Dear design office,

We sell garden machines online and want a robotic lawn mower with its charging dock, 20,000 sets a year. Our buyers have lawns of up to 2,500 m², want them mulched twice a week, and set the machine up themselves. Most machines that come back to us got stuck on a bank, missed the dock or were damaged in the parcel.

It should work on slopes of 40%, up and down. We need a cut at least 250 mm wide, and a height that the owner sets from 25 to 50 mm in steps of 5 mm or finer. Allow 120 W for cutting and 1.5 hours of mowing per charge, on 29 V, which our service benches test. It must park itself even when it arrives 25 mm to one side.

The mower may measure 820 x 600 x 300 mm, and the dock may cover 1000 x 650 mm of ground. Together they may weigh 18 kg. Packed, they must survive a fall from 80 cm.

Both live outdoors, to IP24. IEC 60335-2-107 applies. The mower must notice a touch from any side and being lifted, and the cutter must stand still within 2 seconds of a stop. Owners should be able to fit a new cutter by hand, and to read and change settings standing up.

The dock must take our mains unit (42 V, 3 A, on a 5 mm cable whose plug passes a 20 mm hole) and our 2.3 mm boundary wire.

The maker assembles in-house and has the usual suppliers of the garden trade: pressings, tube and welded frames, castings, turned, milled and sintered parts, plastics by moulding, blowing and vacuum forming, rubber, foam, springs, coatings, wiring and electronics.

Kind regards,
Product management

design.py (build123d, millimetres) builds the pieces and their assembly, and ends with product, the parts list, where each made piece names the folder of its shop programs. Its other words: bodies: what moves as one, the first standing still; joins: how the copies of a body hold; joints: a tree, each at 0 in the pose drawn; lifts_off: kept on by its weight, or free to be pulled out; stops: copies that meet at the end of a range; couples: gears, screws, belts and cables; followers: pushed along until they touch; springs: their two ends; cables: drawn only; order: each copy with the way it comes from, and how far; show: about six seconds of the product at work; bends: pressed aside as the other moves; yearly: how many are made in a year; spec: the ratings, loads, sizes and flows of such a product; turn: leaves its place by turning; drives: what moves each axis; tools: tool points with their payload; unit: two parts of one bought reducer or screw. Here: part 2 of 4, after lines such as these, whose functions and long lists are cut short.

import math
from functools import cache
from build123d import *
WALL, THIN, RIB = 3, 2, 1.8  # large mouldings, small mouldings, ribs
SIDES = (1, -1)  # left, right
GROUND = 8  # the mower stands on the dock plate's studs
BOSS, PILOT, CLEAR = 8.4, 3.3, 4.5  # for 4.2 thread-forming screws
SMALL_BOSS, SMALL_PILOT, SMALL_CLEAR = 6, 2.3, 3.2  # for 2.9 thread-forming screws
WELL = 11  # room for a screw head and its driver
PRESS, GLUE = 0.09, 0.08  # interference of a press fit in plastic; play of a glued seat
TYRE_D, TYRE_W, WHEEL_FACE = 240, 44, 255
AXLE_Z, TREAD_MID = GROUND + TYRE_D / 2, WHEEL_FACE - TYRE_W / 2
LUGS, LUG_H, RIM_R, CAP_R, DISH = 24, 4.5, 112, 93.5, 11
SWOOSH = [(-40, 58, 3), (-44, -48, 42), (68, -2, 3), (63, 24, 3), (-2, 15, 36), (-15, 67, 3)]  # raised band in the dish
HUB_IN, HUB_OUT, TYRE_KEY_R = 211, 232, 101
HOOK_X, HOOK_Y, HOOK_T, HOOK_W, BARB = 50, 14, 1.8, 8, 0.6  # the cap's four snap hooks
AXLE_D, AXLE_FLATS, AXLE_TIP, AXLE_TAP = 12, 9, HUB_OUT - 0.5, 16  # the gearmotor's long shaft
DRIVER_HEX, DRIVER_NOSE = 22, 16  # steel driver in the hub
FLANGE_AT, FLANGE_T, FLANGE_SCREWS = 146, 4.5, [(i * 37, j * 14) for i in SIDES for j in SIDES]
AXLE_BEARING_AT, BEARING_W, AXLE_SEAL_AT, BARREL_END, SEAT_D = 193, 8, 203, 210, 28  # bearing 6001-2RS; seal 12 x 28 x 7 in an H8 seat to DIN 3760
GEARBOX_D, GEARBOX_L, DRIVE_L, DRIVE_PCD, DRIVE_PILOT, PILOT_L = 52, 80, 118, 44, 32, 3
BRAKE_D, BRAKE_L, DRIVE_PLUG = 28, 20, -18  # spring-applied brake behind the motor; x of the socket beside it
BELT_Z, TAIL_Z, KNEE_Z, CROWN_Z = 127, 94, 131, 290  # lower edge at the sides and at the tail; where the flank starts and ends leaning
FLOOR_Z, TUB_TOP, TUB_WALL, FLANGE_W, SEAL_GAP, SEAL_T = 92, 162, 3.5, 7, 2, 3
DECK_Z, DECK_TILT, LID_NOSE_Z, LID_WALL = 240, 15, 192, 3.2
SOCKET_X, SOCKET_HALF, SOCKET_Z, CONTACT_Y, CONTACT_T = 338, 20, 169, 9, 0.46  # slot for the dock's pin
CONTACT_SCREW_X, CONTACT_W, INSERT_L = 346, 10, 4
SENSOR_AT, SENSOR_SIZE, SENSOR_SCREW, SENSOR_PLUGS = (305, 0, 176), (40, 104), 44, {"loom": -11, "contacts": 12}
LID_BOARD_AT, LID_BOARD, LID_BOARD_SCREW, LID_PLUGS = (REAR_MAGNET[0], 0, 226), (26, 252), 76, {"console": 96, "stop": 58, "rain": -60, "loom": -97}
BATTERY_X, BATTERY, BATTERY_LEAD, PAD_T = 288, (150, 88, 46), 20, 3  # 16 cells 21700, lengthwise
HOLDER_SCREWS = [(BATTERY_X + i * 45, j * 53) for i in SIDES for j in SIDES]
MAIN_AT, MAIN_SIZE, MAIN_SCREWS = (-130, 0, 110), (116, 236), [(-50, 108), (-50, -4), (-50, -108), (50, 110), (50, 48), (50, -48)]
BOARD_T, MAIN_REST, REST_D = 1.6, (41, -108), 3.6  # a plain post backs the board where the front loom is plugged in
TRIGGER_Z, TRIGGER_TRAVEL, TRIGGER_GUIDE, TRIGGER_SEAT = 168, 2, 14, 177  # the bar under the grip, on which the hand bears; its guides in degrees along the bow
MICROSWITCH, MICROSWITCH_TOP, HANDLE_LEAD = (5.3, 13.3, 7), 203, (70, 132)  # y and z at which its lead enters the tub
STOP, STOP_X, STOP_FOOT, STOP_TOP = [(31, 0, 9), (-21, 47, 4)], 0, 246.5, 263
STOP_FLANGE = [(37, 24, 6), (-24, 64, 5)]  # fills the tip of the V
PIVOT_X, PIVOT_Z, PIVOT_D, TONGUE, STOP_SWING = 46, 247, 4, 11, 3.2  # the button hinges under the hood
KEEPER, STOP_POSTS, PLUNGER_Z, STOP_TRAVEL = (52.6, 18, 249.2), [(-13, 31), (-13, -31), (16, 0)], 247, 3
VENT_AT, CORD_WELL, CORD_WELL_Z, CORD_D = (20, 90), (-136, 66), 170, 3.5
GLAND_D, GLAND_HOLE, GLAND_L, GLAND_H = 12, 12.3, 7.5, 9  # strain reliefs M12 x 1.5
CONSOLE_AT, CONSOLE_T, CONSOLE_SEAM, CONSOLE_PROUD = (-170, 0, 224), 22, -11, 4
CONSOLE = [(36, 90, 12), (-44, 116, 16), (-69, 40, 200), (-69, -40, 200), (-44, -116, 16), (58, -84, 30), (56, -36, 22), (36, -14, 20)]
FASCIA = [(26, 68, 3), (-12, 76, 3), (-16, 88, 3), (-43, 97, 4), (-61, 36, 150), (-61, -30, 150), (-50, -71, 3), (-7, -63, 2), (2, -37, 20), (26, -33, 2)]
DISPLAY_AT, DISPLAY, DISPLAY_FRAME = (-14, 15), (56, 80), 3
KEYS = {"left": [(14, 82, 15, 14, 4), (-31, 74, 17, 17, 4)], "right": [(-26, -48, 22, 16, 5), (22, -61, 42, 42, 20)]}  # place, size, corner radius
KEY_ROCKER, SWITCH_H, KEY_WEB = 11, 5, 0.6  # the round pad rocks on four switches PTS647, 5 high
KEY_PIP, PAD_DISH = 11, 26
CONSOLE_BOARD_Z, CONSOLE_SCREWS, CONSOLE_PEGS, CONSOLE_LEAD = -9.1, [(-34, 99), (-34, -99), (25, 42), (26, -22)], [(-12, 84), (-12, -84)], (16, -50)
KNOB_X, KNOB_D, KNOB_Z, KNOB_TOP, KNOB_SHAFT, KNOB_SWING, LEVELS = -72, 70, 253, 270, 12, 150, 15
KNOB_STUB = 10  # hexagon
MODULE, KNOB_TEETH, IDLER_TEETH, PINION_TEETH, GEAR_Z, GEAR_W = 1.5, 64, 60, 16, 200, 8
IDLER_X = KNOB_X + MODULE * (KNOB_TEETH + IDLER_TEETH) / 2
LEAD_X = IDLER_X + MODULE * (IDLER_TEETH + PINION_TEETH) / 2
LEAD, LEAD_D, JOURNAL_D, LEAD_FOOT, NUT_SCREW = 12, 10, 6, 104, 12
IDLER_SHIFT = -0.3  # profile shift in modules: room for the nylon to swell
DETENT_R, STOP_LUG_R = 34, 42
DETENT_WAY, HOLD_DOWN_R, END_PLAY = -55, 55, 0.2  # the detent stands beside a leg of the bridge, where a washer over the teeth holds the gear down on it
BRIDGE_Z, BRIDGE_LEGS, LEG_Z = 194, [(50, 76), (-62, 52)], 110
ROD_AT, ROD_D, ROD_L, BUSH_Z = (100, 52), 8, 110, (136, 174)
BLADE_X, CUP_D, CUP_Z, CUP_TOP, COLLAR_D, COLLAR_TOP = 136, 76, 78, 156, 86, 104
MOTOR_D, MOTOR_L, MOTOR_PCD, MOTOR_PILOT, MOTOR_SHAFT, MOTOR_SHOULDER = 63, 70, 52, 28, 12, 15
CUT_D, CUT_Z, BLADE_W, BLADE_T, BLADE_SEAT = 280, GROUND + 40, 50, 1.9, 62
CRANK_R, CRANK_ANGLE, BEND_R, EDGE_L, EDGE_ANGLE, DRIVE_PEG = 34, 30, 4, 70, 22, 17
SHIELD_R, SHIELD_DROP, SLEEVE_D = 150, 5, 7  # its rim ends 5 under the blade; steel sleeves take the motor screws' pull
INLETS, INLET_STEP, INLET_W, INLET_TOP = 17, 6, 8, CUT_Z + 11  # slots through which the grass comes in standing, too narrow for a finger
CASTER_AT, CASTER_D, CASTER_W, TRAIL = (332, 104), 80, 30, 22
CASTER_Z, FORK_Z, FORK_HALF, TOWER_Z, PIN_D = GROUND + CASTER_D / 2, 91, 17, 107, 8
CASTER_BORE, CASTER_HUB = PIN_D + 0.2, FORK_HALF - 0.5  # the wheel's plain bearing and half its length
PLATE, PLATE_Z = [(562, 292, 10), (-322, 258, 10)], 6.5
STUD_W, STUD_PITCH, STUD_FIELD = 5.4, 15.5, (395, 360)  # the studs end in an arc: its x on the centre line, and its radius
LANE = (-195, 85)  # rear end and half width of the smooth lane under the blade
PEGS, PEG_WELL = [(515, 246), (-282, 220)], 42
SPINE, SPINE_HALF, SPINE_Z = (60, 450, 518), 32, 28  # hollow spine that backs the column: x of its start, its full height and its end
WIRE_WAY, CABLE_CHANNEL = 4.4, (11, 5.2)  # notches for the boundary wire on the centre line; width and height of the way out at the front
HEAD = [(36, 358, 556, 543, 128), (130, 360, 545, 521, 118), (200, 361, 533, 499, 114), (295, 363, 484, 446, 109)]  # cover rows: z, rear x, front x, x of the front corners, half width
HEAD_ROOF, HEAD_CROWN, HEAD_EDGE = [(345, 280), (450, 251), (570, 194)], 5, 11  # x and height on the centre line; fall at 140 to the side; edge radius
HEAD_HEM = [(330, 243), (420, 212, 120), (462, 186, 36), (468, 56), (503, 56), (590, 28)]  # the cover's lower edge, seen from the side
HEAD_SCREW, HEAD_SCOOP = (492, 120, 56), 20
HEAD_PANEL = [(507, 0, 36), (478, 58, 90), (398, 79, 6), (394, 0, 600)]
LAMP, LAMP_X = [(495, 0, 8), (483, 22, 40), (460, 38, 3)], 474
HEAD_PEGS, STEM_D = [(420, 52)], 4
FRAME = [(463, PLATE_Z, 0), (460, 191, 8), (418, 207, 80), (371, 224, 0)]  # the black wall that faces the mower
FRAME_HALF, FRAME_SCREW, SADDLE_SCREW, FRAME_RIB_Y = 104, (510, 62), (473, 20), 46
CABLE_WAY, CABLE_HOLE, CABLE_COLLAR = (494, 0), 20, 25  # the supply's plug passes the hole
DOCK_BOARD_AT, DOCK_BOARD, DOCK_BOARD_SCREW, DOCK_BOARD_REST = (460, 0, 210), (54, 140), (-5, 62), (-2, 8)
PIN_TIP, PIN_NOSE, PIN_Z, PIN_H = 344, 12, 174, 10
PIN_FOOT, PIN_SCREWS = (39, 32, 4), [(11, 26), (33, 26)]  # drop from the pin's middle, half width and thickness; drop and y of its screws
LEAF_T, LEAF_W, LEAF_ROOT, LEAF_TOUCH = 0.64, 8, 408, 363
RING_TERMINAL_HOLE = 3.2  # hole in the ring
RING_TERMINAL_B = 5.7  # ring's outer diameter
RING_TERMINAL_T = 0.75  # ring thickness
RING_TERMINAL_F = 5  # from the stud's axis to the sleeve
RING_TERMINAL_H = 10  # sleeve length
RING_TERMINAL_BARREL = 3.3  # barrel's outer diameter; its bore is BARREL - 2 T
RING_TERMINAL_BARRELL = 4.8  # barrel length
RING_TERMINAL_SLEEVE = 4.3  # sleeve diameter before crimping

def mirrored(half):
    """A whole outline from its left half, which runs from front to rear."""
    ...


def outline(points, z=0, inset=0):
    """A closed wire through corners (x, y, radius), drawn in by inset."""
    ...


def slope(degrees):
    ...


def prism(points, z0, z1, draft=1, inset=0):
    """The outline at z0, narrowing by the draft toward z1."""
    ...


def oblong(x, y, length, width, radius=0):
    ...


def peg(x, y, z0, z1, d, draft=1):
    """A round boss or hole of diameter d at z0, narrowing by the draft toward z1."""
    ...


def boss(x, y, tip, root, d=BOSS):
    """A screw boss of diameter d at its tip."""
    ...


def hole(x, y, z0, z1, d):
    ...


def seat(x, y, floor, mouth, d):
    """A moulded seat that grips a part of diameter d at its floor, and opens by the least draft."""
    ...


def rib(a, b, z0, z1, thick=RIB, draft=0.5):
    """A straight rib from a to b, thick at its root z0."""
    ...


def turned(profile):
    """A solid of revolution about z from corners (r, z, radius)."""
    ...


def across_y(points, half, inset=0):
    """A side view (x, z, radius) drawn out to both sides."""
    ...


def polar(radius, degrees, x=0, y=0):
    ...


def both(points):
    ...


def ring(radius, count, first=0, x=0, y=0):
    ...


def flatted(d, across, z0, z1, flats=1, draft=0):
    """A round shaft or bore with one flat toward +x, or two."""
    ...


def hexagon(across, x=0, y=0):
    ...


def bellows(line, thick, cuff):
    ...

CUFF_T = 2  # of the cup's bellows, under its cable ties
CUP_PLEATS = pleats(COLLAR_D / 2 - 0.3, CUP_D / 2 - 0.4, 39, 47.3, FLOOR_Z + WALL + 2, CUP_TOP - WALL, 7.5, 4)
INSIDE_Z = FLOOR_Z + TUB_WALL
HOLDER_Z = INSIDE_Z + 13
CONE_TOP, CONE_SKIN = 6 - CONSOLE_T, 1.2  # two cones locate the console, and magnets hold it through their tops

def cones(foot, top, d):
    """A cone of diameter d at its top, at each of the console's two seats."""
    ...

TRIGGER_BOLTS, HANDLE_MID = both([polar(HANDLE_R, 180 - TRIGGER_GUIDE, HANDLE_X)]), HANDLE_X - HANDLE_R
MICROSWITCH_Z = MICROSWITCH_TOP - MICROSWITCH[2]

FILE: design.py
def make_stop_button():
    """A key that lies on the switch. Its posts land on the deck before the switch bottoms, and its heel keeps it from lifting."""
    ceiling, low, high = STOP_TOP - THIN, PIVOT_Z - 1.5, PIVOT_Z + 1.3
    with BuildPart() as button:
        add(prism(mirrored(STOP), STOP_FOOT, STOP_TOP, 6))
        fillet(button.edges().group_by(Axis.Z)[-1], 2.5)
        add(prism(mirrored([(PIVOT_X + 11, TONGUE, 2), (15, TONGUE)]), low, high, 0))
        add(prism(mirrored(STOP_FLANGE), STOP_FOOT, high, 0))
        add(Plane.XZ * hole(PIVOT_X, PIVOT_Z, -KEEPER[1] - 3, KEEPER[1] + 3, PIVOT_D))
        add(rib((PIVOT_X + 9, -8), (PIVOT_X + 9, 8), low, DECK_Z + 0.05, 2.4))
        add([prism(mirrored(STOP), STOP_FOOT, ceiling, 6, THIN), prism(mirrored(STOP), STOP_FOOT, DECK_Z, 0, THIN)], mode=Mode.SUBTRACT)
        add([peg(x, y, DECK_Z + (PIVOT_X - x + 1.5) * slope(STOP_SWING), ceiling, 3, -0.5) for x, y in STOP_POSTS] + [peg(STOP_X, 0, PLUNGER_Z, ceiling, 3, -0.5)])
    return button.part


def make_charge_contact():
    with BuildPart() as contact:
        add(prism(oblong(11, 0, 32, CONTACT_W, 2), 0, CONTACT_T, 0))
        add(hole(0, 0, 0, CONTACT_T, SMALL_CLEAR), mode=Mode.SUBTRACT)
    return contact.part


def lead_notch():
    return prism(oblong(BATTERY_X - BATTERY[0] / 2 - 2, BATTERY_LEAD, 10, 16), HOLDER_Z, HOLDER_Z + 26, 2)


def make_battery_holder():
    length, width, height = BATTERY
    top, room = INSIDE_Z + PAD_T + height, oblong(BATTERY_X, 0, length + 1, width + 1, 4)
    with BuildPart() as holder:
        add(prism(room, top + 2.5, HOLDER_Z, -1, -2.5))
        add([prism(oblong(x, y - math.copysign(1.5, y), 24, 19, 2), HOLDER_Z, HOLDER_Z + WALL, 0) for x, y in HOLDER_SCREWS])
        add([rib((x + dx, y - math.copysign(10, y)), (x + dx, y + math.copysign(6, y)), HOLDER_Z + WALL, HOLDER_Z + 12, 2.2) for dx in (-9, 9) for x, y in HOLDER_SCREWS])
        add(prism(room, top, HOLDER_Z, -1), mode=Mode.SUBTRACT)
        add([hole(x, y, HOLDER_Z, HOLDER_Z + WALL, CLEAR) for x, y in HOLDER_SCREWS], mode=Mode.SUBTRACT)
        add([lead_notch(), *(prism(oblong(BATTERY_X + dx, 0, 40, 40, 6), top, top + 2.5, 0) for dx in (-30, 30))], mode=Mode.SUBTRACT)
    return holder.part


def make_battery_pad():
    with BuildPart() as pad:
        add(prism(oblong(0, 0, BATTERY[0] - 6, BATTERY[1] - 6, 5), 0, PAD_T + 1, 0))
    return pad.part


def bare_board(corners, holes):
    with BuildPart() as board:
        add(prism(corners, 0, BOARD_T, 0))
        add([hole(x, y, 0, BOARD_T, SMALL_CLEAR) for x, y in holes], mode=Mode.SUBTRACT)
    return board.part


BOARDS = {"main": (oblong(0, 0, *MAIN_SIZE, 4), MAIN_SCREWS), "sensor": (oblong(0, 0, *SENSOR_SIZE, 3), both([(0, SENSOR_SCREW)])),
          "lid": (oblong(0, 0, *LID_BOARD, 3), both([(0, LID_BOARD_SCREW)])), "dock": (oblong(0, 0, *DOCK_BOARD, 3), both([DOCK_BOARD_SCREW])),
          "console": ([(31, 88, 8), (-41, 111, 12), (-61, 36, 30), (-61, -36, 30), (-41, -109, 10), (49, -81, 20), (48, -40, 14), (31, -17, 8)], CONSOLE_SCREWS)}


def make_main_board():
    return bare_board(*BOARDS["main"])


def make_sensor_board():
    return bare_board(*BOARDS["sensor"])


def make_lid_board():
    return bare_board(*BOARDS["lid"])


# ---------------------------------------------------------------- console, in its own frame

CONSOLE_BOARD_TOP, CONSOLE_SOCKET = CONSOLE_BOARD_Z + BOARD_T, (-14, -34)  # the cord's socket, under the board
KEY_SWITCHES = {"left": [key[:2] for key in KEYS["left"]], "right": [KEYS["right"][0][:2], *ring(KEY_ROCKER, 4, 0, *KEYS["right"][1][:2])]}


def key_block(key, z0, z1, inset=0, draft=0):
    x, y, length, width, radius = key
    return peg(x, y, z0, z1, length - 2 * inset, draft) if radius > length / 2 - 2 else prism(oblong(x, y, length, width, radius), z0, z1, draft, inset)


def make_console_top():
    with BuildPart() as shell:
        add(prism(CONSOLE, CONSOLE_SEAM, 0, 3))
        fillet(shell.edges().group_by(Axis.Z)[-1], 3.5)
        add(prism(CONSOLE, CONSOLE_SEAM, -THIN, 3, THIN + 0.2), mode=Mode.SUBTRACT)
        add([boss(x, y, CONSOLE_BOARD_TOP, -THIN, SMALL_BOSS - 0.4) for x, y in CONSOLE_SCREWS])
        add([hole(x, y, CONSOLE_BOARD_TOP, -1, SMALL_PILOT) for x, y in CONSOLE_SCREWS], mode=Mode.SUBTRACT)
        add(prism(oblong(*DISPLAY_AT, DISPLAY[0] + 3.4, DISPLAY[1] + 3.4, 1), -THIN, 0, 0), mode=Mode.SUBTRACT)
        add([key_block(key, -THIN, 0, -0.3) for keys in KEYS.values() for key in keys], mode=Mode.SUBTRACT)
    return shell.part


def make_console_base():
    rim, floor = CONSOLE_SEAM - 1, THIN - CONSOLE_T
    with BuildPart() as shell:
        add(prism(CONSOLE, rim, -CONSOLE_T, 18))
        add(prism(CONSOLE, rim, floor, 18, THIN + 0.1), mode=Mode.SUBTRACT)
        add([peg(x, y, CONSOLE_BOARD_Z, floor, 10.4, -1) for x, y in CONSOLE_SCREWS] + cones(floor, CONE_TOP + 0.3 + CONE_SKIN, 18))
        add([peg(x, y, CONSOLE_BOARD_Z - THIN, -CONSOLE_T, 6.6, -1) for x, y in CONSOLE_SCREWS] + cones(-CONSOLE_T, CONE_TOP + 0.3, 15), mode=Mode.SUBTRACT)
        add([hole(x, y, CONSOLE_BOARD_Z, CONSOLE_BOARD_Z - THIN, SMALL_CLEAR) for x, y in CONSOLE_SCREWS], mode=Mode.SUBTRACT)
        add(hole(*CONSOLE_LEAD, -CONSOLE_T, floor, GLAND_HOLE), mode=Mode.SUBTRACT)
    return shell.part


def make_console_seal():
    with BuildPart() as seal:
        add(prism(CONSOLE, 0, 1.5, 0, 0.2))
        add(prism(CONSOLE, 0, 1.5, 0, 3.4), mode=Mode.SUBTRACT)
    return seal.part


def make_console_board():
    return bare_board(*BOARDS["console"])


def make_fascia():
    with BuildPart() as foil:
        add(prism(FASCIA, 0, 0.5, 0))
        add(prism(oblong(*DISPLAY_AT, *DISPLAY, 1.5), 0, 0.5, 0), mode=Mode.SUBTRACT)
        add([key_block(key, 0, 0.5, -0.3) for key in (KEYS["left"][1], KEYS["right"][0])], mode=Mode.SUBTRACT)
    return foil.part


def key_mat(hand):
    """Rubber keys, each on a thin sloping web over a foot that the top shell squeezes; a peg ends 0.2 over each switch."""
    keys, knee, under = KEYS[hand], CONSOLE_BOARD_TOP + 2.5, -THIN + 0.6
    with BuildPart() as mat:
        add(rib(keys[0][:2], keys[1][:2], CONSOLE_BOARD_TOP, CONSOLE_BOARD_TOP + 1.2, 8, 0))
        add([key_block(key, CONSOLE_BOARD_TOP, 0.4 - THIN, -3.2) for key in keys])
        add([key_block(key, knee, 0, -1.9) for key in keys], mode=Mode.SUBTRACT)
        add([key_block(key, knee, -THIN, -1.6, 28) for key in keys] + [key_block(key, -THIN, THIN, 0, 2) for key in keys])
        fillet(mat.edges().group_by(Axis.Z)[-1], 1)
        add([key_block(key, CONSOLE_BOARD_TOP, knee - KEY_WEB, -1.25) for key in keys] + [key_block(key, knee - KEY_WEB, under, -1.25, 28) for key in keys], mode=Mode.SUBTRACT)
        add([peg(x, y, CONSOLE_BOARD_TOP + SWITCH_H + 0.2, under, 3.5, -3) for x, y in KEY_SWITCHES[hand]])
        for x, y, length, width, _ in keys:
            if length > PAD_DISH:
                add(peg(x, y, THIN, THIN - 0.8, PAD_DISH, 70), mode=Mode.SUBTRACT)
            elif width > KEY_PIP + 4:
                add(peg(x, y, THIN, THIN + 0.6, KEY_PIP, 55))
    return mat.part


def make_left_keys():
    return key_mat("left")


def make_right_keys():
    return key_mat("right")


# ---------------------------------------------------------------- cutting height and blade

GEAR_TOP, BRIDGE_TOP = GEAR_Z + GEAR_W, BRIDGE_Z + WALL
NOTCH_D, BALL_D = 3.9, 5  # countersinks of 90 degrees
LEVEL_ANGLES = [180 - KNOB_SWING + k * 2 * KNOB_SWING / (LEVELS - 1) for k in range(LEVELS)]
DETENT_SEAT, HOLD_DOWN, HOLD_DOWN_Z = polar(DETENT_R, DETENT_WAY, KNOB_X), polar(HOLD_DOWN_R, DETENT_WAY, KNOB_X), GEAR_TOP + END_PLAY


def gear_outline(teeth, first=0, backlash=0.25, shift=0):
    """Involute teeth of 20 degrees; first turns the first tooth away from +x, in teeth."""
    pitch_r = MODULE * teeth / 2
    base, root, tip = pitch_r * math.cos(math.radians(20)), pitch_r + (shift - 1.25) * MODULE, pitch_r + (shift + 1) * MODULE

    def half_tooth(r):
        roll = math.acos(min(base / r, 1))
        return math.degrees(((math.pi + 4 * shift * slope(20)) * MODULE - backlash) / (4 * pitch_r) + slope(20) - math.radians(20) - math.tan(roll) + roll)

    start = max(base, root)
    radii = [start + (tip - start) * k / 4 for k in range(5)]
    edges = []
    for k in range(teeth):
        mid, step = (k + first) * 360 / teeth, 360 / teeth
        up, down = ([Vector(*polar(r, mid + side * half_tooth(r)), GEAR_Z) for r in radii] for side in (-1, 1))
        feet = [Vector(*polar(root, angle), GEAR_Z) for angle in (mid - half_tooth(root), mid + half_tooth(root), mid + step - half_tooth(root))]
        edges += [Edge.make_spline(up), Edge.make_line(up[-1], down[-1]), Edge.make_spline(down), Edge.make_line(feet[1], feet[2])]
        if base > root:
            edges += [Edge.make_line(feet[0], up[0]), Edge.make_line(down[0], feet[1])]
    return Face(Wire(edges))


def make_knob_gear():
    with BuildPart() as gear:
        extrude(gear_outline(KNOB_TEETH), GEAR_W, dir=(0, 0, 1))
        add(peg(0, 0, GEAR_Z + WALL, GEAR_TOP, MODULE * KNOB_TEETH - 9, -1), mode=Mode.SUBTRACT)
        add([peg(0, 0, GEAR_TOP + 4, GEAR_Z + WALL, KNOB_SHAFT + 3.4, -1), peg(0, 0, KNOB_Z, GEAR_TOP + 4, KNOB_SHAFT, -0.5)])
        add(prism(hexagon(KNOB_STUB), KNOB_Z, KNOB_TOP - 6, 0.5))
        add([rib(polar(7, angle), polar(45, angle), GEAR_Z + WALL, GEAR_TOP - 1) for angle in range(30, 360, 60)])
        add(prism(oblong(STOP_LUG_R, 0, 3, 4), GEAR_Z, BRIDGE_TOP + 0.4, 0))
        add([peg(0, 0, GEAR_TOP + 2, GEAR_Z, 8.15, -0.6), peg(0, 0, GEAR_TOP + 2, KNOB_TOP - 9, 7.6, 1)], mode=Mode.SUBTRACT)
        add([peg(*polar(DETENT_R, angle + DETENT_WAY - 180), GEAR_Z, GEAR_Z + 1.3, NOTCH_D, 45) for angle in LEVEL_ANGLES], mode=Mode.SUBTRACT)
    return gear.part


def make_idler():
    with BuildPart() as gear:
        extrude(gear_outline(IDLER_TEETH, 0.5, shift=IDLER_SHIFT), GEAR_W, dir=(0, 0, 1))
        add(peg(0, 0, GEAR_Z + WALL, GEAR_TOP, MODULE * (IDLER_TEETH + 2 * IDLER_SHIFT) - 9, -1), mode=Mode.SUBTRACT)
        add(peg(0, 0, GEAR_TOP + 2, GEAR_Z + WALL, 13, -1))
        add([rib(polar(6, angle), polar(42, angle), GEAR_Z + WALL, GEAR_TOP - 1) for angle in range(30, 360, 60)])
        add(peg(0, 0, GEAR_Z, GEAR_TOP + 2, 8.15, -0.6), mode=Mode.SUBTRACT)
    return gear.part


def make_pinion():
    with BuildPart() as gear:
        extrude(gear_outline(PINION_TEETH), GEAR_W, dir=(0, 0, 1))
        add(peg(0, 0, GEAR_Z + WALL, GEAR_TOP, 16.4, -1), mode=Mode.SUBTRACT)
        add(peg(0, 0, GEAR_TOP, GEAR_Z + WALL, JOURNAL_D + 4, -1))
        add(flatted(JOURNAL_D - PRESS, 5 - PRESS, GEAR_Z, GEAR_TOP), mode=Mode.SUBTRACT)
    return gear.part


def make_gear_bridge():
    (rod_x, rod_y), (front, rear) = ROD_AT, BRIDGE_LEGS
    deck = mirrored([(rod_x + 15, rod_y + 16, 14), (front[0], front[1] + 17, 30), (rear[0] - 12, rear[1] + 14, 24), (KNOB_X - 51, 18, 20)])
    free = 180 - KNOB_SWING - math.degrees(2 / STOP_LUG_R)
    with BuildPart() as bridge:
        add(prism(deck, BRIDGE_TOP, BRIDGE_Z - 7, -1))
        add(prism(deck, BRIDGE_Z, BRIDGE_Z - 7, -1, 2.4), mode=Mode.SUBTRACT)
        add([peg(x, y, LEG_Z - WALL, BRIDGE_Z, WELL + 2.9, -1) for x, y in both(BRIDGE_LEGS)])
        add([peg(x, y, LEG_Z, LEG_Z - WALL, BOSS + 0.1, -5) for x, y in both(BRIDGE_LEGS)], mode=Mode.SUBTRACT)  # each foot is centred on its boss
        add([boss(x, y, INSIDE_Z + ROD_L + 2.5, BRIDGE_TOP, ROD_D + 5) for x, y in both([ROD_AT])])
        for x, top in ((KNOB_X, GEAR_TOP + 1.5), (IDLER_X, GEAR_TOP + 2.3)):  # gear pins on their thrust collars
            add([hole(x, 0, BRIDGE_TOP, GEAR_Z, 12), hole(x, 0, GEAR_Z, top, 8)])
        add([hole(LEAD_X, 0, BRIDGE_TOP, GEAR_Z - 0.3, JOURNAL_D + 5), boss(*DETENT_SEAT, BRIDGE_Z - 3, BRIDGE_Z, 10), hole(*DETENT_SEAT, BRIDGE_TOP, GEAR_Z - 1.1, 10)])
        add(boss(*HOLD_DOWN, HOLD_DOWN_Z, BRIDGE_TOP))
        stop = [(STOP_LUG_R - 1.5, BRIDGE_TOP), (STOP_LUG_R + 1.5, BRIDGE_TOP), (STOP_LUG_R + 1.5, GEAR_Z - 0.4), (STOP_LUG_R - 1.5, GEAR_Z - 0.4)]
        add(Location((KNOB_X, 0, 0), (0, 0, 180.2 - free)) * Solid.revolve(Face(Plane.XZ * outline(stop)), 2 * free - 0.4, Axis.Z))
        add([peg(x, y, LEG_Z + WALL, BRIDGE_TOP, WELL - 1.4, -1) for x, y in both(BRIDGE_LEGS)] + [hole(x, y, LEG_Z, LEG_Z + WALL, CLEAR) for x, y in both(BRIDGE_LEGS)], mode=Mode.SUBTRACT)
        add([seat(x, y, INSIDE_Z + ROD_L, BRIDGE_Z, ROD_D + 0.3) for x, y in both([ROD_AT])], mode=Mode.SUBTRACT)
        add([seat(x, y, GEAR_TOP + 3, BRIDGE_Z, PILOT) for x, y in ((KNOB_X, 0), (IDLER_X, 0), HOLD_DOWN)], mode=Mode.SUBTRACT)
        add([hole(LEAD_X, 0, BRIDGE_Z, GEAR_Z, JOURNAL_D + 0.3), hole(*DETENT_SEAT, BRIDGE_Z - 3, GEAR_Z, 5.92)], mode=Mode.SUBTRACT)
    return bridge.part


def make_knob():
    with BuildPart() as knob:
        add(turned([(0, KNOB_TOP), (KNOB_D / 2 - 0.5, KNOB_TOP - 1, 3), (KNOB_D / 2, KNOB_Z), (KNOB_D / 2 - 2.4, KNOB_Z), (KNOB_D / 2 - 2.9, KNOB_TOP - 3.6, 1), (0, KNOB_TOP - 2.8)]))
        add(peg(0, 0, KNOB_Z, KNOB_TOP - 2, KNOB_SHAFT + 4, -1))
        add([rib(polar(7.5, angle), polar(KNOB_D / 2 - 2, angle), KNOB_TOP - 2.5, KNOB_Z + 4, 1.5) for angle in range(0, 360, 60)])
        add(prism(hexagon(KNOB_STUB - PRESS), KNOB_Z, KNOB_TOP - 4, 0.5), mode=Mode.SUBTRACT)  # pulls off, so that nobody lifts the mower by it
        for angle in LEVEL_ANGLES[::2]:  # a tick for each whole level
            add(rib(polar(21, angle), polar(KNOB_D / 2 + 1, angle), KNOB_TOP - 1.5, KNOB_TOP + 1, 1.6, -3), mode=Mode.SUBTRACT)
        add(turned([(16, KNOB_TOP + 1), (16.2, KNOB_TOP - 1.1), (17.6, KNOB_TOP - 1.1), (17.8, KNOB_TOP + 1)]), mode=Mode.SUBTRACT)
    return knob.part


MOTOR_SCREWS = ring(MOTOR_PCD / 2, 4, 45)


def make_motor_cup():
    """About the blade axis."""
    rods, nut_x = both([(ROD_AT[0] - BLADE_X, ROD_AT[1])]), LEAD_X - BLADE_X
    (rod_x, rod_y), under = rods[0], CUP_TOP - WALL
    with BuildPart() as cup:
        add(peg(0, 0, under, CUP_Z, CUP_D, 0.8))
        add(prism(mirrored([(49, 28, 30), (5, 56, 30), (rod_x - 10, rod_y + 13, 11), (nut_x - 17, 18, 14)]), under, CUP_TOP, 0))
        for x, y in rods:
            add([boss(x, y, z, under + 1, ROD_D + 5) for z in BUSH_Z])
            add([rib((x, y), end, CUP_TOP, CUP_TOP + 9, 2.4) for end in ((nut_x + 2, math.copysign(20, y)), (8, math.copysign(45, y)))])
        add([boss(nut_x, side * NUT_SCREW, CUP_TOP - 10, under, SMALL_BOSS) for side in SIDES])
        add(peg(0, 0, CUP_TOP, CUP_Z + WALL, CUP_D - 5, 0.8), mode=Mode.SUBTRACT)
        add([hole(x, y, *BUSH_Z, ROD_D + 0.2) for x, y in rods] + [hole(nut_x, 0, under, CUP_TOP, 16.2), hole(0, 0, CUP_Z, CUP_Z + WALL, MOTOR_PILOT + 0.2)], mode=Mode.SUBTRACT)
        add([hole(nut_x, side * NUT_SCREW, CUP_TOP - 10, CUP_TOP, SMALL_PILOT) for side in SIDES] + [hole(x, y, CUP_Z, CUP_Z + WALL, SLEEVE_D - PRESS) for x, y in MOTOR_SCREWS], mode=Mode.SUBTRACT)
    return cup.part


def make_cup_bellows():
    return bellows(CUP_PLEATS, CUFF_T, CUFF_T)


SHIELD_Z = CUT_Z - SHIELD_DROP


def shield_inlets():
    slot = prism(oblong(SHIELD_R - 2, 0, 12, INLET_W), SHIELD_Z - 1, INLET_TOP, 3)
    return [Rot(Z=(k - (INLETS - 1) / 2) * INLET_STEP) * slot for k in range(INLETS)]


def make_blade_shield():
    top = [(16, CUP_Z), (35.5, CUP_Z), (39.5, CUP_Z - 8, 2), (SHIELD_R - 1.5, CUP_Z - 10, 7), (SHIELD_R, SHIELD_Z)]
    under = [(SHIELD_R - 2.8, SHIELD_Z), (SHIELD_R - 4.2, CUP_Z - 12.7, 4.3), (37.7, CUP_Z - 10.7, 2), (33.7, CUP_Z - WALL), (16, CUP_Z - WALL)]
    with BuildPart() as shield:
        add(turned(top + under))
        add([hole(x, y, CUP_Z, CUP_Z - WALL, SLEEVE_D + 0.2) for x, y in MOTOR_SCREWS] + shield_inlets(), mode=Mode.SUBTRACT)
    return shield.part


BLADE_Z, SHAFT_STEP = BLADE_SEAT - BLADE_T, CUP_Z - 2
CARRIER_SLOT = (10.1, MOTOR_SHAFT + 0.1, 2)  # takes the two flats of the motor's shaft
NUT_WEB, SHAFT_END = BLADE_Z - 2.5, CUT_Z - 1


def make_blade_carrier():
    with BuildPart() as carrier:
        add([peg(0, 0, BLADE_SEAT, BLADE_SEAT + 3.5, 54, 2), peg(0, 0, BLADE_SEAT + 3.5, SHAFT_STEP, 20, 2)])
        fillet(carrier.edges().group_by(Axis.Z)[-3].sort_by(SortBy.LENGTH)[0], 1.5)
        add([peg(x, 0, BLADE_SEAT, BLADE_Z + 0.2, d, 2) for x, d in ((0, 17.9), (DRIVE_PEG, 6.9), (-DRIVE_PEG, 6.9))])
        add(prism(oblong(0, 0, *CARRIER_SLOT), BLADE_Z, SHAFT_STEP, 0), mode=Mode.SUBTRACT)
    return carrier.part


def cranked(width, thick, face):
    """A strip of that width, whose upper face runs through the corners (x, z, inner radius of a bend that turns up or, negative, down)."""
    lines = [Vector(x, z) for x, z, _ in face]
    normals = [Vector(b.Y - a.Y, a.X - b.X).normalized() for a, b in zip(lines, lines[1:])]
    mitres = [normals[0], *((p + q) / (1 + p.dot(q)) for p, q in zip(normals, normals[1:])), normals[-1]]
    upper = [(x, z, r if r >= 0 else thick - r) for x, z, r in face]
    lower = [(p.X + m.X * thick, p.Y + m.Y * thick, -r if r <= 0 else r + thick) for p, m, (_, _, r) in zip(lines, mitres, face)]
    return across_y(upper + lower[::-1], width / 2)


CRANK_END = CRANK_R + (BLADE_Z - CUT_Z) / slope(CRANK_ANGLE)
BLADE_TIP = round(math.sqrt(CUT_D ** 2 - BLADE_W ** 2) / 2, 1)
BLADE_FACE = [(-BLADE_TIP, CUT_Z + BLADE_T, 0), (-CRANK_END, CUT_Z + BLADE_T, BEND_R), (-CRANK_R, BLADE_SEAT, -BEND_R), (CRANK_R, BLADE_SEAT, -BEND_R), (CRANK_END, CUT_Z + BLADE_T, BEND_R), (BLADE_TIP, CUT_Z + BLADE_T, 0)]
BLADE_HOLES = [(0, 18.1), (DRIVE_PEG, 7.1), (-DRIVE_PEG, 7.1)]
EDGE_LAND = 0.3


def make_blade():
    run = (BLADE_T + 1 - EDGE_LAND) / slope(EDGE_ANGLE)
    with BuildPart() as blade:
        add(cranked(BLADE_W, BLADE_T, BLADE_FACE))
        add([hole(x, 0, BLADE_Z, BLADE_SEAT, d) for x, d in BLADE_HOLES], mode=Mode.SUBTRACT)
        for end in SIDES:  # ground on both sides, to cut both ways round
            for side in SIDES:
                bevel = [(side * BLADE_W / 2, CUT_Z + EDGE_LAND), (side * BLADE_W / 2, CUT_Z + BLADE_T + 1), (side * (BLADE_W / 2 - run), CUT_Z + BLADE_T + 1)]
                add(Plane.YZ * prism(bevel, end * (BLADE_TIP - EDGE_L), end * (BLADE_TIP + 1), 0), mode=Mode.SUBTRACT)
    return blade.part


def make_blade_nut():
    foot = CUT_Z + 1
    with BuildPart() as nut:
        add(peg(0, 0, BLADE_Z, NUT_WEB, 56, 2))
        add(prism(hexagon(18), NUT_WEB, foot, 1))
        add([rib(polar(8, angle), polar(27, angle), NUT_WEB, foot, 2.8, 1) for angle in range(30, 360, 60)])  # wings for the fingers
        add([prism(hexagon(12.9), NUT_WEB, foot, -0.5), hole(0, 0, NUT_WEB, BLADE_Z, 8.4)], mode=Mode.SUBTRACT)  # pocket for the lock nut ISO 7040 M8
    return nut.part


# ---------------------------------------------------------------- drive wheels; z runs outward along the axle

RIM_FACE, RIM_WEB = WHEEL_FACE - WALL, HUB_OUT - WALL
DRIVE_SCREWS = ring(DRIVE_PCD / 2, 4, 45)


def housing_lead_ins():
    return [peg(0, 0, BARREL_END, BARREL_END - 2, SEAT_D + 0.7, 25), peg(0, 0, FLANGE_AT, FLANGE_AT + 2, DRIVE_PILOT + 0.9, 35)]


def make_axle_housing():
    """The gearbox's pilot and the one outboard bearing are bored in line; the gearbox locates the shaft lengthwise."""
    face, shoulder = FLANGE_AT + FLANGE_T, AXLE_BEARING_AT + BEARING_W
    with BuildPart() as housing:
        add(prism(mirrored([(44, 19, 6), (0, 38, 50), (-44, 19, 6)]), FLANGE_AT, face, 1))
        add(peg(0, 0, BARREL_END, face, 33.6, -0.6))
        add([prism([(side * 16, 1.2), (side * 16, -1.2), (side * 40, -1.2), (side * 40, 1.2)], face, AXLE_BEARING_AT, 0.6) & peg(0, 0, face, AXLE_BEARING_AT + 2, 80, 29) for side in SIDES])
        add([seat(0, 0, AXLE_BEARING_AT, FLANGE_AT, SEAT_D + 0.2), hole(0, 0, shoulder, AXLE_SEAL_AT, SEAT_D - 4)], mode=Mode.SUBTRACT)
        add([hole(0, 0, AXLE_BEARING_AT, shoulder, SEAT_D - PRESS), hole(0, 0, AXLE_SEAL_AT, BARREL_END, SEAT_D), hole(0, 0, FLANGE_AT, FLANGE_AT + PILOT_L, DRIVE_PILOT + 0.03)], mode=Mode.SUBTRACT)
        add(housing_lead_ins(), mode=Mode.SUBTRACT)
        add(turned([(26.8, FLANGE_AT), (29.6, FLANGE_AT), (29.6, FLANGE_AT + 1.5), (26.8, FLANGE_AT + 1.5)]), mode=Mode.SUBTRACT)  # for the O-ring 54 x 2
        add([hole(x, y, FLANGE_AT, face, CLEAR) for x, y in FLANGE_SCREWS] + [hole(x, y, FLANGE_AT, face, 5.3) for x, y in DRIVE_SCREWS], mode=Mode.SUBTRACT)
    return housing.part


def driver_bore(z0=HUB_IN, z1=HUB_OUT):
    return flatted(AXLE_D + 0.08, AXLE_FLATS + 0.08, z0, z1, 2)


def make_wheel_driver():
    """Takes the torque from the shaft's flats and gives it to the hub by a large hexagon; the wheel screw clamps it against the flats' shoulders."""
    with BuildPart() as driver:
        add([prism(hexagon(DRIVER_HEX), HUB_IN, RIM_WEB, 0), hole(0, 0, RIM_WEB, HUB_OUT, DRIVER_NOSE)])
        add(driver_bore(), mode=Mode.SUBTRACT)
    return driver.part


def tyre_keys():
    """The tread flows through these holes in the rim."""
    return [hole(x, y, RIM_FACE, RIM_FACE - WALL, 5) for x, y in ring(TYRE_KEY_R, 12)]


def make_wheel_rim():
    inner = WHEEL_FACE - TYRE_W
    with BuildPart() as rim:
        add(turned([(0, RIM_WEB), (83, RIM_WEB, 4), (92.6, RIM_FACE - WALL, 1), (RIM_R - 3.4, RIM_FACE - WALL, 2), (RIM_R - 2.6, inner), (RIM_R + 0.4, inner), (RIM_R, RIM_FACE, 3), (90.6, RIM_FACE, 1), (81, HUB_OUT, 2), (0, HUB_OUT)]))
        add(prism(hexagon(DRIVER_HEX + 2 * WALL), HUB_IN, RIM_WEB, -1))
        add([rib(polar(8, angle), polar(80, angle), RIM_WEB, HUB_IN + 4, 2.2) for angle in range(30, 360, 60)])
        add([prism(hexagon(DRIVER_HEX - PRESS), HUB_IN, RIM_WEB, 0), prism(hexagon(DRIVER_HEX + 1), HUB_IN, HUB_IN + 1.2, 30), hole(0, 0, RIM_WEB, HUB_OUT, DRIVER_NOSE - PRESS), peg(0, 0, RIM_WEB, RIM_WEB + 0.8, DRIVER_NOSE + 0.8, 30)], mode=Mode.SUBTRACT)
        add([prism(oblong(i * (HOOK_X - 1.9), j * HOOK_Y, 4, HOOK_W + 0.6, 0.2), RIM_WEB, HUB_OUT, 0) for i in SIDES for j in SIDES] + tyre_keys(), mode=Mode.SUBTRACT)
    return rim.part

def make_tyre():
    inner, r = WHEEL_FACE - TYRE_W, TYRE_D / 2
    base = r - LUG_H
    with BuildPart() as tyre:
        add(turned([(CAP_R + 0.3, RIM_FACE), (RIM_R, RIM_FACE, 3), (RIM_R + 0.4, inner), (base, inner), (base + 0.3, TREAD_MID - 2), (r, TREAD_MID - 1.5), (r, TREAD_MID + 1.5), (base + 0.3, TREAD_MID + 2),
                    (base, WHEEL_FACE, 4), (CAP_R + 0.3, WHEEL_FACE)]))
        for shift, end in ((0, WHEEL_FACE - 2), (0.5, inner + 0.5)):  # two staggered rows of lugs
            lug = prism([(base - 2, 6), (base - 2, -6), (r - 0.3, -3.6, 1), (r - 0.3, 3.6, 1)], TREAD_MID, end, 1)
            add([Rot(Z=(k + shift) * 360 / LUGS) * lug for k in range(LUGS)])
        add(tyre_keys())
    return tyre.part


def make_wheel_cap():
    face, floor = WHEEL_FACE + 0.5, WHEEL_FACE - DISH
    with BuildPart() as cap:
        add(turned([(0, floor), (75, floor, 10), (87, face, 2), (CAP_R - 0.1, face, 1.5), (CAP_R, RIM_FACE), (87.2, RIM_FACE), (76, floor - 2.5, 12), (0, floor - 2.5)]))
        add(prism(SWOOSH, floor, floor + 1.5, 35))
        side_view = [(HOOK_X, floor - 2.5), (HOOK_X, RIM_WEB + 0.1), (HOOK_X + BARB + 0.1, RIM_WEB - BARB), (HOOK_X - 0.7, RIM_WEB - 4), (HOOK_X - HOOK_T + 0.2, RIM_WEB - 4), (HOOK_X - HOOK_T, floor - 2.5)]
        add([Rot(Z=angle) * Pos(Y=side * HOOK_Y) * across_y(side_view, HOOK_W / 2) for angle in (0, 180) for side in SIDES])
    return cap.part


# ---------------------------------------------------------------- casters, about their swivel

FORK_OUT = FORK_HALF + WALL


def make_caster_fork():
    crown = FORK_Z + 4
    side_view = [(14, crown + 1), (14, FORK_Z - 4, 8), (10 - TRAIL, CASTER_Z - 10, 8), (-TRAIL - 8.6, CASTER_Z - 10, 8), (-TRAIL - 9.6, crown + 1)]
    with BuildPart() as fork:
        add(prism(oblong(-8, 0, 48, 2 * FORK_OUT + 1.6, 4), crown, CASTER_Z - 12, 0.6) & across_y(side_view, 30))
        add(Plane.YZ * prism([(FORK_HALF - 0.5, FORK_Z, 3), (0.5 - FORK_HALF, FORK_Z, 3), (-FORK_HALF - 0.1, CASTER_Z - 12), (FORK_HALF + 0.1, CASTER_Z - 12)], -40, 20, 0), mode=Mode.SUBTRACT)
        add([peg(0, 0, TOWER_Z - 1.5, crown, PIN_D + 7, -1), hole(0, 0, TOWER_Z, TOWER_Z - 1.5, 12)])
        add([rib((-6, 0), (-28, y), crown, TOWER_Z - 3, 2.6) for y in (-15, 15)])
        add([hole(0, 0, FORK_Z, TOWER_Z, PIN_D - PRESS), Plane.XZ * hole(-TRAIL, CASTER_Z, -30, 30, PIN_D + 0.1)], mode=Mode.SUBTRACT)
    return fork.part


def make_caster_wheel():
    r, half = CASTER_D / 2, CASTER_W / 2
    upper = [(CASTER_BORE / 2, CASTER_HUB), (7, CASTER_HUB), (7.3, 1.5, 1), (r - 3.9, 1.5, 1), (r - 3.6, half), (r - 1.2, half, 1.2)]
    with BuildPart() as wheel:
        add(turned([*upper, (r + 0.2, 0, 46), *((radius, -z, *rest) for radius, z, *rest in upper[::-1])]))
        add([rib(polar(6.5, angle), polar(r - 3, angle), 0, side * (half - 3), 2) for angle in range(0, 360, 60) for side in SIDES])
    return wheel.part


def clip_pin(grip):
    """Profile of a headed pin with a groove for a circlip DIN 471 8 x 0.8 at the end of its grip."""
    r = PIN_D / 2
    return [(0, -2), (6, -2), (6, 0), (r, 0), (r, grip), (3.8, grip), (3.8, grip + 0.9), (r, grip + 0.9), (r, grip + 2.5), (r - 0.5, grip + 3), (0, grip + 3)]


STEM_GRIP, PIN_GRIP = TUB_TOP - FORK_Z + 0.1, 2 * FORK_OUT + 1.2


def make_caster_stem():
    with BuildPart() as stem:
        add(turned(clip_pin(STEM_GRIP)))
    return stem.part


def make_caster_pin():
    with BuildPart() as pin:
        add(turned(clip_pin(PIN_GRIP)))
    return pin.part


# ---------------------------------------------------------------- dock

PLATE_UNDER = PLATE_Z - WALL
FRAME_BOLTS = both([(*HEAD_SCREW[:2], PLATE_Z), (*FRAME_SCREW, PLATE_Z), (*SADDLE_SCREW, SPINE_Z)])


def plate_studs():
    (front, wide, _), (rear, narrow, _) = PLATE
    reach, radius = STUD_FIELD
    grid = [(i * STUD_PITCH, j * STUD_PITCH) for i in range(-20, 26) for j in range(-18, 19)]
    inside = [(x, y) for x, y in grid if x > rear + 18 and abs(y) < narrow + (wide - narrow) * (x - rear) / (front - rear) - 16 and (x < reach - radius or math.hypot(x - reach + radius, y) < radius)]
    return [(x, y) for x, y in inside if (x < LANE[0] or abs(y) > LANE[1]) and all(math.dist((x, y), well) > PEG_WELL / 2 + 6 for well in both(PEGS))]


def spine(wall, play=0, foot=0):
    start, full, end = SPINE
    low = PLATE_Z - 60 * (SPINE_Z - PLATE_Z) / (full - start)
    side_view = [(start - 60, low), (full, SPINE_Z, 100), (end + 20, SPINE_Z), (end + 20, -10), (start - 60, -10)]
    return across_y(side_view, 60, wall) & prism(mirrored([(end, SPINE_HALF, 8), (start - 30, SPINE_HALF)]), foot, SPINE_Z + 10, 3, wall - play + foot * slope(3))


def wire_ways():
    """Open below: the channel for the supply and the boundary wire to the front edge, and the wire's way to the rear edge."""
    (front, *_), (rear, *_) = PLATE
    return [rib((SPINE[2] - 8, 0), (front + 3, 0), 0, CABLE_CHANNEL[1], CABLE_CHANNEL[0], 3), rib((rear - 3, 0), (rear + 12, 0), 0, PLATE_UNDER, WIRE_WAY, 3)]


def make_dock_plate():
    plan_view = mirrored(PLATE)
    with BuildPart() as room:
        add(prism(plan_view, 0, PLATE_UNDER, 50, 4.6))
        add([rib((x, side * WIRE_WAY / 2), (x, side * 300), PLATE_UNDER, 0, 2.2) for x in range(-200, 500, 100) for side in SIDES], mode=Mode.SUBTRACT)
        add([rib((-330, side * y), (570, side * y), PLATE_UNDER, 0, 2.2) for y in (SPINE_HALF + 4, CASTER_AT[1], 190) for side in SIDES], mode=Mode.SUBTRACT)
        add([peg(x, y, 0, PLATE_UNDER, PEG_WELL - 6, -45) for x, y in both(PEGS)], mode=Mode.SUBTRACT)
    with BuildPart() as plate:
        add([prism(plan_view, 1, PLATE_Z, 50), prism(plan_view, 1, 0, 0), spine(0, foot=PLATE_Z - 1)])
        add([room.part, spine(WALL), *wire_ways()], mode=Mode.SUBTRACT)
        add([peg(x, y, PLATE_Z, WALL, PEG_WELL, 45) for x, y in both(PEGS)] + [hole(x, y, 0, WALL, 11) for x, y in both(PEGS)], mode=Mode.SUBTRACT)
        add(peg(*CABLE_WAY, SPINE_Z, SPINE_Z + THIN, CABLE_COLLAR - 0.3))  # locates the frame
        add([hole(*CABLE_WAY, SPINE_Z - WALL, SPINE_Z + THIN, CABLE_HOLE), *(hole(x, y, z - WALL, z, CLEAR) for x, y, z in FRAME_BOLTS)], mode=Mode.SUBTRACT)
        stud = prism(oblong(0, 0, STUD_W, STUD_W), PLATE_Z, GROUND, 30)
        add([Pos(x, y) * stud for x, y in plate_studs()])
    return plate.part


def frame_body(wall):
    side_view = [*FRAME, (FRAME[-1][0] - 1, CROWN_Z), (552, CROWN_Z), (549, 46, 0), (530, PLATE_Z, 0)]
    plan_view = mirrored([(548, 0, 200), (533, FRAME_HALF, 24), (360, FRAME_HALF, 0)])
    return across_y(side_view, 150, wall) & prism(plan_view, 0, CROWN_Z + 5, -0.5, wall)


def frame_trim(drop=0):
    """All that lies over the frame's edge."""
    return across_y([(330, 242), (388, 222), (440, 216, 60), (476, 203, 14), (484, 61, 4), (590, 48), (590, CROWN_Z + 10), (330, CROWN_Z + 10)], 160, -drop)


WALL_X = FRAME[0][0] + (FRAME[1][0] - FRAME[0][0]) * (PIN_Z + PIN_H / 2 - PLATE_Z) / (FRAME[1][1] - PLATE_Z)
WALL_PLACE = Location((WALL_X, 0, PIN_Z + PIN_H / 2), (0, 90 + math.degrees(math.atan2(FRAME[1][0] - FRAME[0][0], FRAME[1][1] - PLATE_Z)), 0))  # z runs into the frame
WALL_HOLES = [(0, 0, 5.4), *((drop, y, CLEAR) for drop, y in both(PIN_SCREWS))]
DOCK_BOARD_BOLTS = both([(DOCK_BOARD_AT[0] + DOCK_BOARD_SCREW[0], DOCK_BOARD_SCREW[1], DOCK_BOARD_AT[2])])


def make_dock_frame():
    """It sits on the plate's spine by a saddle, and carries the pin and the board, so that the cover lifts off without any lead."""
    x, y, top = HEAD_SCREW
    with BuildPart() as room:
        add(frame_body(WALL))
        add(spine(-WALL, 0.4), mode=Mode.SUBTRACT)
        gusset = across_y([(450, 0), (522, 0), (480, PIN_Z + 14), (450, PIN_Z + 14)], 100)
        add([rib((450, side * FRAME_RIB_Y), (530, side * FRAME_RIB_Y), PLATE_Z, PIN_Z + 16, 4.4) & gusset for side in SIDES], mode=Mode.SUBTRACT)
        add([boss(bx, by, bz, PIN_Z + 16, SMALL_BOSS) for bx, by, bz in DOCK_BOARD_BOLTS], mode=Mode.SUBTRACT)
        add(boss(DOCK_BOARD_AT[0] + DOCK_BOARD_REST[0], DOCK_BOARD_REST[1], DOCK_BOARD_AT[2], PIN_Z + 16, REST_D), mode=Mode.SUBTRACT)
    with BuildPart() as frame:
        add(frame_body(0))
        for side in SIDES:
            add([peg(x, side * y, PLATE_Z, top, BOSS, -0.5), rib((x, side * (y - 3)), (x, side * (FRAME_HALF - 1)), top - 6, PLATE_Z, 3)])
        add([room.part, frame_trim(), spine(0, 0.4)], mode=Mode.SUBTRACT)
        add([boss(bx, by, bz + 15, bz + WALL) for bx, by, bz in FRAME_BOLTS[2:]])
        add([hole(bx, by, bz, bz + 24, PILOT) for bx, by, bz in FRAME_BOLTS] + [hole(x, side * y, top, top - 24, PILOT) for side in SIDES], mode=Mode.SUBTRACT)
        add([WALL_PLACE * hole(drop, at, -1, WALL + 1, d) for drop, at, d in WALL_HOLES] + [hole(bx, by, bz, bz - 12, SMALL_PILOT) for bx, by, bz in DOCK_BOARD_BOLTS], mode=Mode.SUBTRACT)
        add(hole(*CABLE_WAY, SPINE_Z, SPINE_Z + WALL, CABLE_COLLAR), mode=Mode.SUBTRACT)
    return frame.part


@cache
def head_roof(wall):
    sections = []
    for x, z in HEAD_ROOF:
        z -= 1.08 * wall
        ends = [Vector(x, -140, z - HEAD_CROWN), Vector(x, 140, z - HEAD_CROWN), Vector(x, 140, 0), Vector(x, -140, 0)]
        sections.append(Wire([Edge.make_bezier(ends[0], (x, 0, z + HEAD_CROWN), ends[1]), *(Edge.make_line(a, b) for a, b in zip(ends[1:], ends[2:] + ends[:1]))]))
    return Solid.make_loft(sections)


@cache
def head_body(wall):
    sections = [outline(mirrored([(front, 0, 260), (corner, half, 24), (rear + 13, half, 15), (rear, 0, 500)]), z - wall * (k == 0), wall) for k, (z, rear, front, corner, half) in enumerate(HEAD)]
    body = Solid.make_loft(sections) & head_roof(wall)
    return body.fillet(HEAD_EDGE - wall, max(body.faces(), key=lambda face: face.center().Z).edges())


def head_hem(lift=0):
    return across_y([*HEAD_HEM, (HEAD_HEM[-1][0], 0), (HEAD_HEM[0][0], 0)], 160, -lift)


def head_pegs():
    return both(HEAD_PEGS) + [(LAMP_X, 0)]


def scoop(side, wall=0):
    """The hollow in the cover's side in which its screw stands."""
    x, y, seat = HEAD_SCREW
    return prism(oblong(x, side * (y + 3), HEAD_SCOOP, WELL + 5, 7), seat + (0 if wall else WALL), CROWN_Z, -0.5, -wall)


def make_dock_cover():
    x, y, seat = HEAD_SCREW
    with BuildPart() as room:
        add(head_body(WALL))
        add([scoop(side, 2.5) for side in SIDES], mode=Mode.SUBTRACT)
    with BuildPart() as cover:
        add(head_body(0))
        add([room.part, head_hem()], mode=Mode.SUBTRACT)
        for side in SIDES:
            add([scoop(side), hole(x, side * y, seat, seat + WALL, CLEAR)], mode=Mode.SUBTRACT)
        add([hole(px, py, DOCK_BOARD_AT[2], CROWN_Z, STEM_D + 2 * GLUE) for px, py in head_pegs()], mode=Mode.SUBTRACT)
    return cover.part


def head_skin(corners, lift, thick):
    return (Pos(Z=lift + thick) * head_roof(0) & prism(corners, KNEE_Z, CROWN_Z, 0)).cut(Pos(Z=lift) * head_roof(0))


def head_stem(x, y, depth, top):
    """A peg that hangs from a skin on the dock's roof."""
    roof = (head_roof(0) & hole(x, y, KNEE_Z, CROWN_Z, 0.2)).bounding_box().max.Z
    return peg(x, y, roof + 6, roof - depth, STEM_D + 0.15, 0.6) & Pos(Z=top) * head_roof(0)


def make_dock_panel():
    with BuildPart() as panel:
        add(head_skin(mirrored(HEAD_PANEL), 0.1, THIN))
        add([head_stem(x, y, 4, 1) for x, y in both(HEAD_PEGS)])
        add(hole(LAMP_X, 0, KNEE_Z, CROWN_Z, STEM_D + 0.3), mode=Mode.SUBTRACT)
    return panel.part


def make_dock_lamp():
    with BuildPart() as lens:
        add(head_skin(mirrored(LAMP), THIN + 0.2, 1.6))
        add(head_stem(LAMP_X, 0, 8, THIN + 1))
    return lens.part


def make_dock_board():
    return bare_board(*BOARDS["dock"])


LEAF_SEAT = PIN_Z + 2.5


def pin_cores():
    """The way for the leads and four screw holes, in the pin's foot."""
    return [peg(drop, y, 0, -PIN_FOOT[2] - 0.1, d + 0.2) for drop, y, d in WALL_HOLES]


def make_charge_pin():
    half, top, (drop, wide, thick) = SOCKET_HALF - 0.3, PIN_Z + PIN_H, PIN_FOOT
    plan_view = mirrored([(WALL_X + 4, half, 0), (PIN_TIP + PIN_NOSE, half, 6), (PIN_TIP, half - PIN_NOSE, 4)])
    with BuildPart() as room:
        add(prism(plan_view, PIN_Z, top - THIN, 1, THIN) & prism(oblong(WALL_X - 64, 0, 120, 60), PIN_Z, top, 1))
        add([boss(LEAF_ROOT, side * CONTACT_Y, LEAF_SEAT, top, SMALL_BOSS) for side in SIDES], mode=Mode.SUBTRACT)
        grooves = [side * CONTACT_Y + hand * (LEAF_W / 2 + 1) for side in SIDES for hand in SIDES]  # each spring lies between two ribs
        add([rib((LEAF_ROOT - 22, y), (LEAF_ROOT + 5, y), top, PIN_Z, 1.7) for y in grooves], mode=Mode.SUBTRACT)
    with BuildPart() as pin:
        add(prism(plan_view, PIN_Z, top, 1))
        add(WALL_PLACE * prism(mirrored([(drop, wide - 1, 5), (PIN_H / 2 - 1, wide)]), 0, -thick, 0))
        gusset = across_y([(WALL_X - 13, PIN_Z), (WALL_X - 2, PIN_Z), (WALL_X - 2, PIN_Z - 32)], 30)
        add([rib((WALL_X - 15, side * (half - 1)), (WALL_X, side * (half - 1)), PIN_Z, PIN_Z - 32, THIN) & gusset for side in SIDES])
        add([room.part, WALL_PLACE * hole(0, 0, 0, 10, 60)], mode=Mode.SUBTRACT)
        add([hole(LEAF_ROOT, side * CONTACT_Y, LEAF_SEAT, top - 1, SMALL_PILOT) for side in SIDES], mode=Mode.SUBTRACT)
        add([WALL_PLACE * core for core in pin_cores()], mode=Mode.SUBTRACT)
    return pin.part


LEAF_LOW = SOCKET_Z + CONTACT_T + LEAF_T - 0.25
LEAF_FACE = [(LEAF_TOUCH - 9, LEAF_LOW + 6, 0), (LEAF_TOUCH, LEAF_LOW, 2), (LEAF_ROOT - 6, LEAF_SEAT, -2), (LEAF_ROOT + 5, LEAF_SEAT, 0)]


def make_contact_spring():
    with BuildPart() as leaf:
        add(cranked(LEAF_W, LEAF_T, LEAF_FACE))
        add(hole(LEAF_ROOT, 0, LEAF_SEAT, LEAF_SEAT - 1, SMALL_CLEAR), mode=Mode.SUBTRACT)
    return leaf.part


# ---------------------------------------------------------------- bought parts


def tube(bore, d, z0, z1):
    with BuildPart() as part:
        add(hole(0, 0, z0, z1, d))
        add(hole(0, 0, z0, z1, bore), mode=Mode.SUBTRACT)
    return part.part


def rod(d, z0, z1, edge=0.4):
    with BuildPart() as part:
        add(hole(0, 0, z0, z1, d))
        chamfer(part.edges().filter_by(GeomType.CIRCLE), edge)
    return part.part


def screw(d, length, head_d, head_h, socket, point=False, domed=True):
    tip = [(0.1 * d, -length), (d / 2, 0.8 * d - length)] if point else [(0.4 * d, -length), (d / 2, 0.1 * d - length)]
    head = [(head_d / 2, 0.5 * head_h), (0.32 * head_d, head_h)] if domed else [(head_d / 2, head_h)]
    with BuildPart() as part:
        add(turned([(0, -length), *tip, (d / 2, 0), (head_d / 2, 0), *head, (0, head_h)]))
        add(prism(hexagon(socket), head_h, 0.45 * head_h, 0), mode=Mode.SUBTRACT)
    return part.part


def tapping(d, length):
    return screw(d, length, round(1.9 * d, 1), 0.83 * d, 0.7 * d, point=True)


def nut(d, across, height):
    with BuildPart() as part:
        add(prism(hexagon(across), 0, height, 0))
        add(hole(0, 0, 0, height, d), mode=Mode.SUBTRACT)
    return part.part


def lock_nut(d, across, height, top, collar):
    with BuildPart() as part:
        add([nut(d, across, height), peg(0, 0, height, top, collar, 15)])
        add(hole(0, 0, 0, top, d), mode=Mode.SUBTRACT)
    return part.part


def make_ring_terminal_terminal():
    with BuildPart() as terminal:
        with BuildSketch():
            Circle(RING_TERMINAL_B / 2)
            with Locations((RING_TERMINAL_F / 2 - 0.1, 0)):
                Rectangle(RING_TERMINAL_F - 0.2, 0.85 * RING_TERMINAL_BARREL)  # the neck, which runs into the barrel
            Circle(RING_TERMINAL_HOLE / 2, mode=Mode.SUBTRACT)
        extrude(amount=RING_TERMINAL_T)
        with BuildSketch(Plane.YZ.offset(RING_TERMINAL_F - 0.8)):
            with Locations((0, RING_TERMINAL_BARREL / 2)):
                Circle(RING_TERMINAL_BARREL / 2)
                Circle(RING_TERMINAL_BARREL / 2 - RING_TERMINAL_T, mode=Mode.SUBTRACT)
        extrude(amount=RING_TERMINAL_BARRELL)
    return terminal.part


def make_ring_terminal_sleeve():
    with BuildPart() as sleeve:
        with BuildSketch(Plane.YZ.offset(RING_TERMINAL_F)):
            with Locations((0, RING_TERMINAL_BARREL / 2)):
                Circle(RING_TERMINAL_SLEEVE / 2)
                Circle(RING_TERMINAL_BARREL / 2 + 0.03, mode=Mode.SUBTRACT)
        extrude(amount=RING_TERMINAL_H)
        fillet(sleeve.edges().filter_by(GeomType.CIRCLE).group_by(Axis.X)[-1].sort_by(SortBy.RADIUS)[-1], 0.2)
    return sleeve.part


def make_strain_relief():
    with BuildPart() as bush:
        add([prism(hexagon(15), 0, 3, 0), peg(0, 0, 3, GLAND_H, 11, 20), hole(0, 0, 0, -GLAND_L, GLAND_D)])
        add(hole(0, 0, -GLAND_L, GLAND_H, CORD_D), mode=Mode.SUBTRACT)
    return bush.part


def make_handle_switch():
    with BuildPart() as body:
        add(prism(oblong(HANDLE_MID, 0, *MICROSWITCH[:2]), MICROSWITCH_Z, MICROSWITCH_TOP, 0))
        add(hole(HANDLE_MID, 0, MICROSWITCH_Z, MICROSWITCH_Z + 3 + TRIGGER_TRAVEL + 0.1, 2.1), mode=Mode.SUBTRACT)
    return body.part


def clip(bore, d, thick, gap):
    with BuildPart() as part:
        add(tube(bore, d, 0, thick))
        add(prism(oblong(d / 2, 0, d, gap), 0, thick, 0), mode=Mode.SUBTRACT)
    return part.part


def lip_seal(bore, d):
    with BuildPart() as seal:
        add(turned([(bore / 2 - 0.2, 2), (bore / 2 + 1.5, 1), (bore / 2 + 2, 5), (d / 2 - 1.5, 5), (d / 2 - 1.5, 0), (d / 2, 0), (d / 2, 7), (bore / 2, 7), (bore / 2 + 0.8, 4.5)]))
    return seal.part


def o_ring(bore, cord):
    with BuildPart() as seal:
        Torus((bore + cord) / 2, cord / 2)
    return seal.part


def cable_tie(bundle):
    with BuildPart() as tie:
        add([hole(0, 0, 0, 4.8, bundle + 2.6), prism(oblong(bundle / 2 + 2.6, 0, 5, 8, 1), 0, 4.8, 0)])
        add(hole(0, 0, 0, 4.8, bundle), mode=Mode.SUBTRACT)
    return tie.part


def make_vent():
    with BuildPart() as vent:
        add([prism(hexagon(17), 0, 3, 0), rod(16, 2.5, 6.5, 1), hole(0, 0, 0, -10, 12)])
        add(hole(0, 0, -10, 3, 6), mode=Mode.SUBTRACT)
    return vent.part


DOCK_CABLES = [(0, 3, 5), (4, -3, 2.3), (-4, -3, 2.3)]  # place in the cable way and diameter: supply, and both ends of the boundary wire


def make_dock_bush():
    with BuildPart() as bush:
        add(hole(0, 0, 0, WALL + THIN, CABLE_HOLE + 1.4))
        add([hole(x, y, 0, WALL + THIN, d) for x, y, d in DOCK_CABLES], mode=Mode.SUBTRACT)
    return bush.part


def make_gearmotor():
    back = FLANGE_AT - DRIVE_L
    with BuildPart() as motor:
        add([rod(GEARBOX_D, FLANGE_AT - GEARBOX_L, FLANGE_AT), rod(GEARBOX_D - 4, back + 12, FLANGE_AT - GEARBOX_L + 1, 1), rod(GEARBOX_D - 10, back, back + 13, 1), rod(BRAKE_D, back - BRAKE_L, back + 2, 1), hole(0, 0, FLANGE_AT, FLANGE_AT + PILOT_L - 0.2, DRIVE_PILOT)])
        add(prism(oblong(DRIVE_PLUG, 0, 6, 16), back, back - 4, 0))  # socket for motor, encoder and brake
        add([hole(x, y, FLANGE_AT, FLANGE_AT - 10, 5) for x, y in DRIVE_SCREWS] + [hole(0, 0, FLANGE_AT + 3, FLANGE_AT - 12, AXLE_D + 0.1)], mode=Mode.SUBTRACT)
    return motor.part
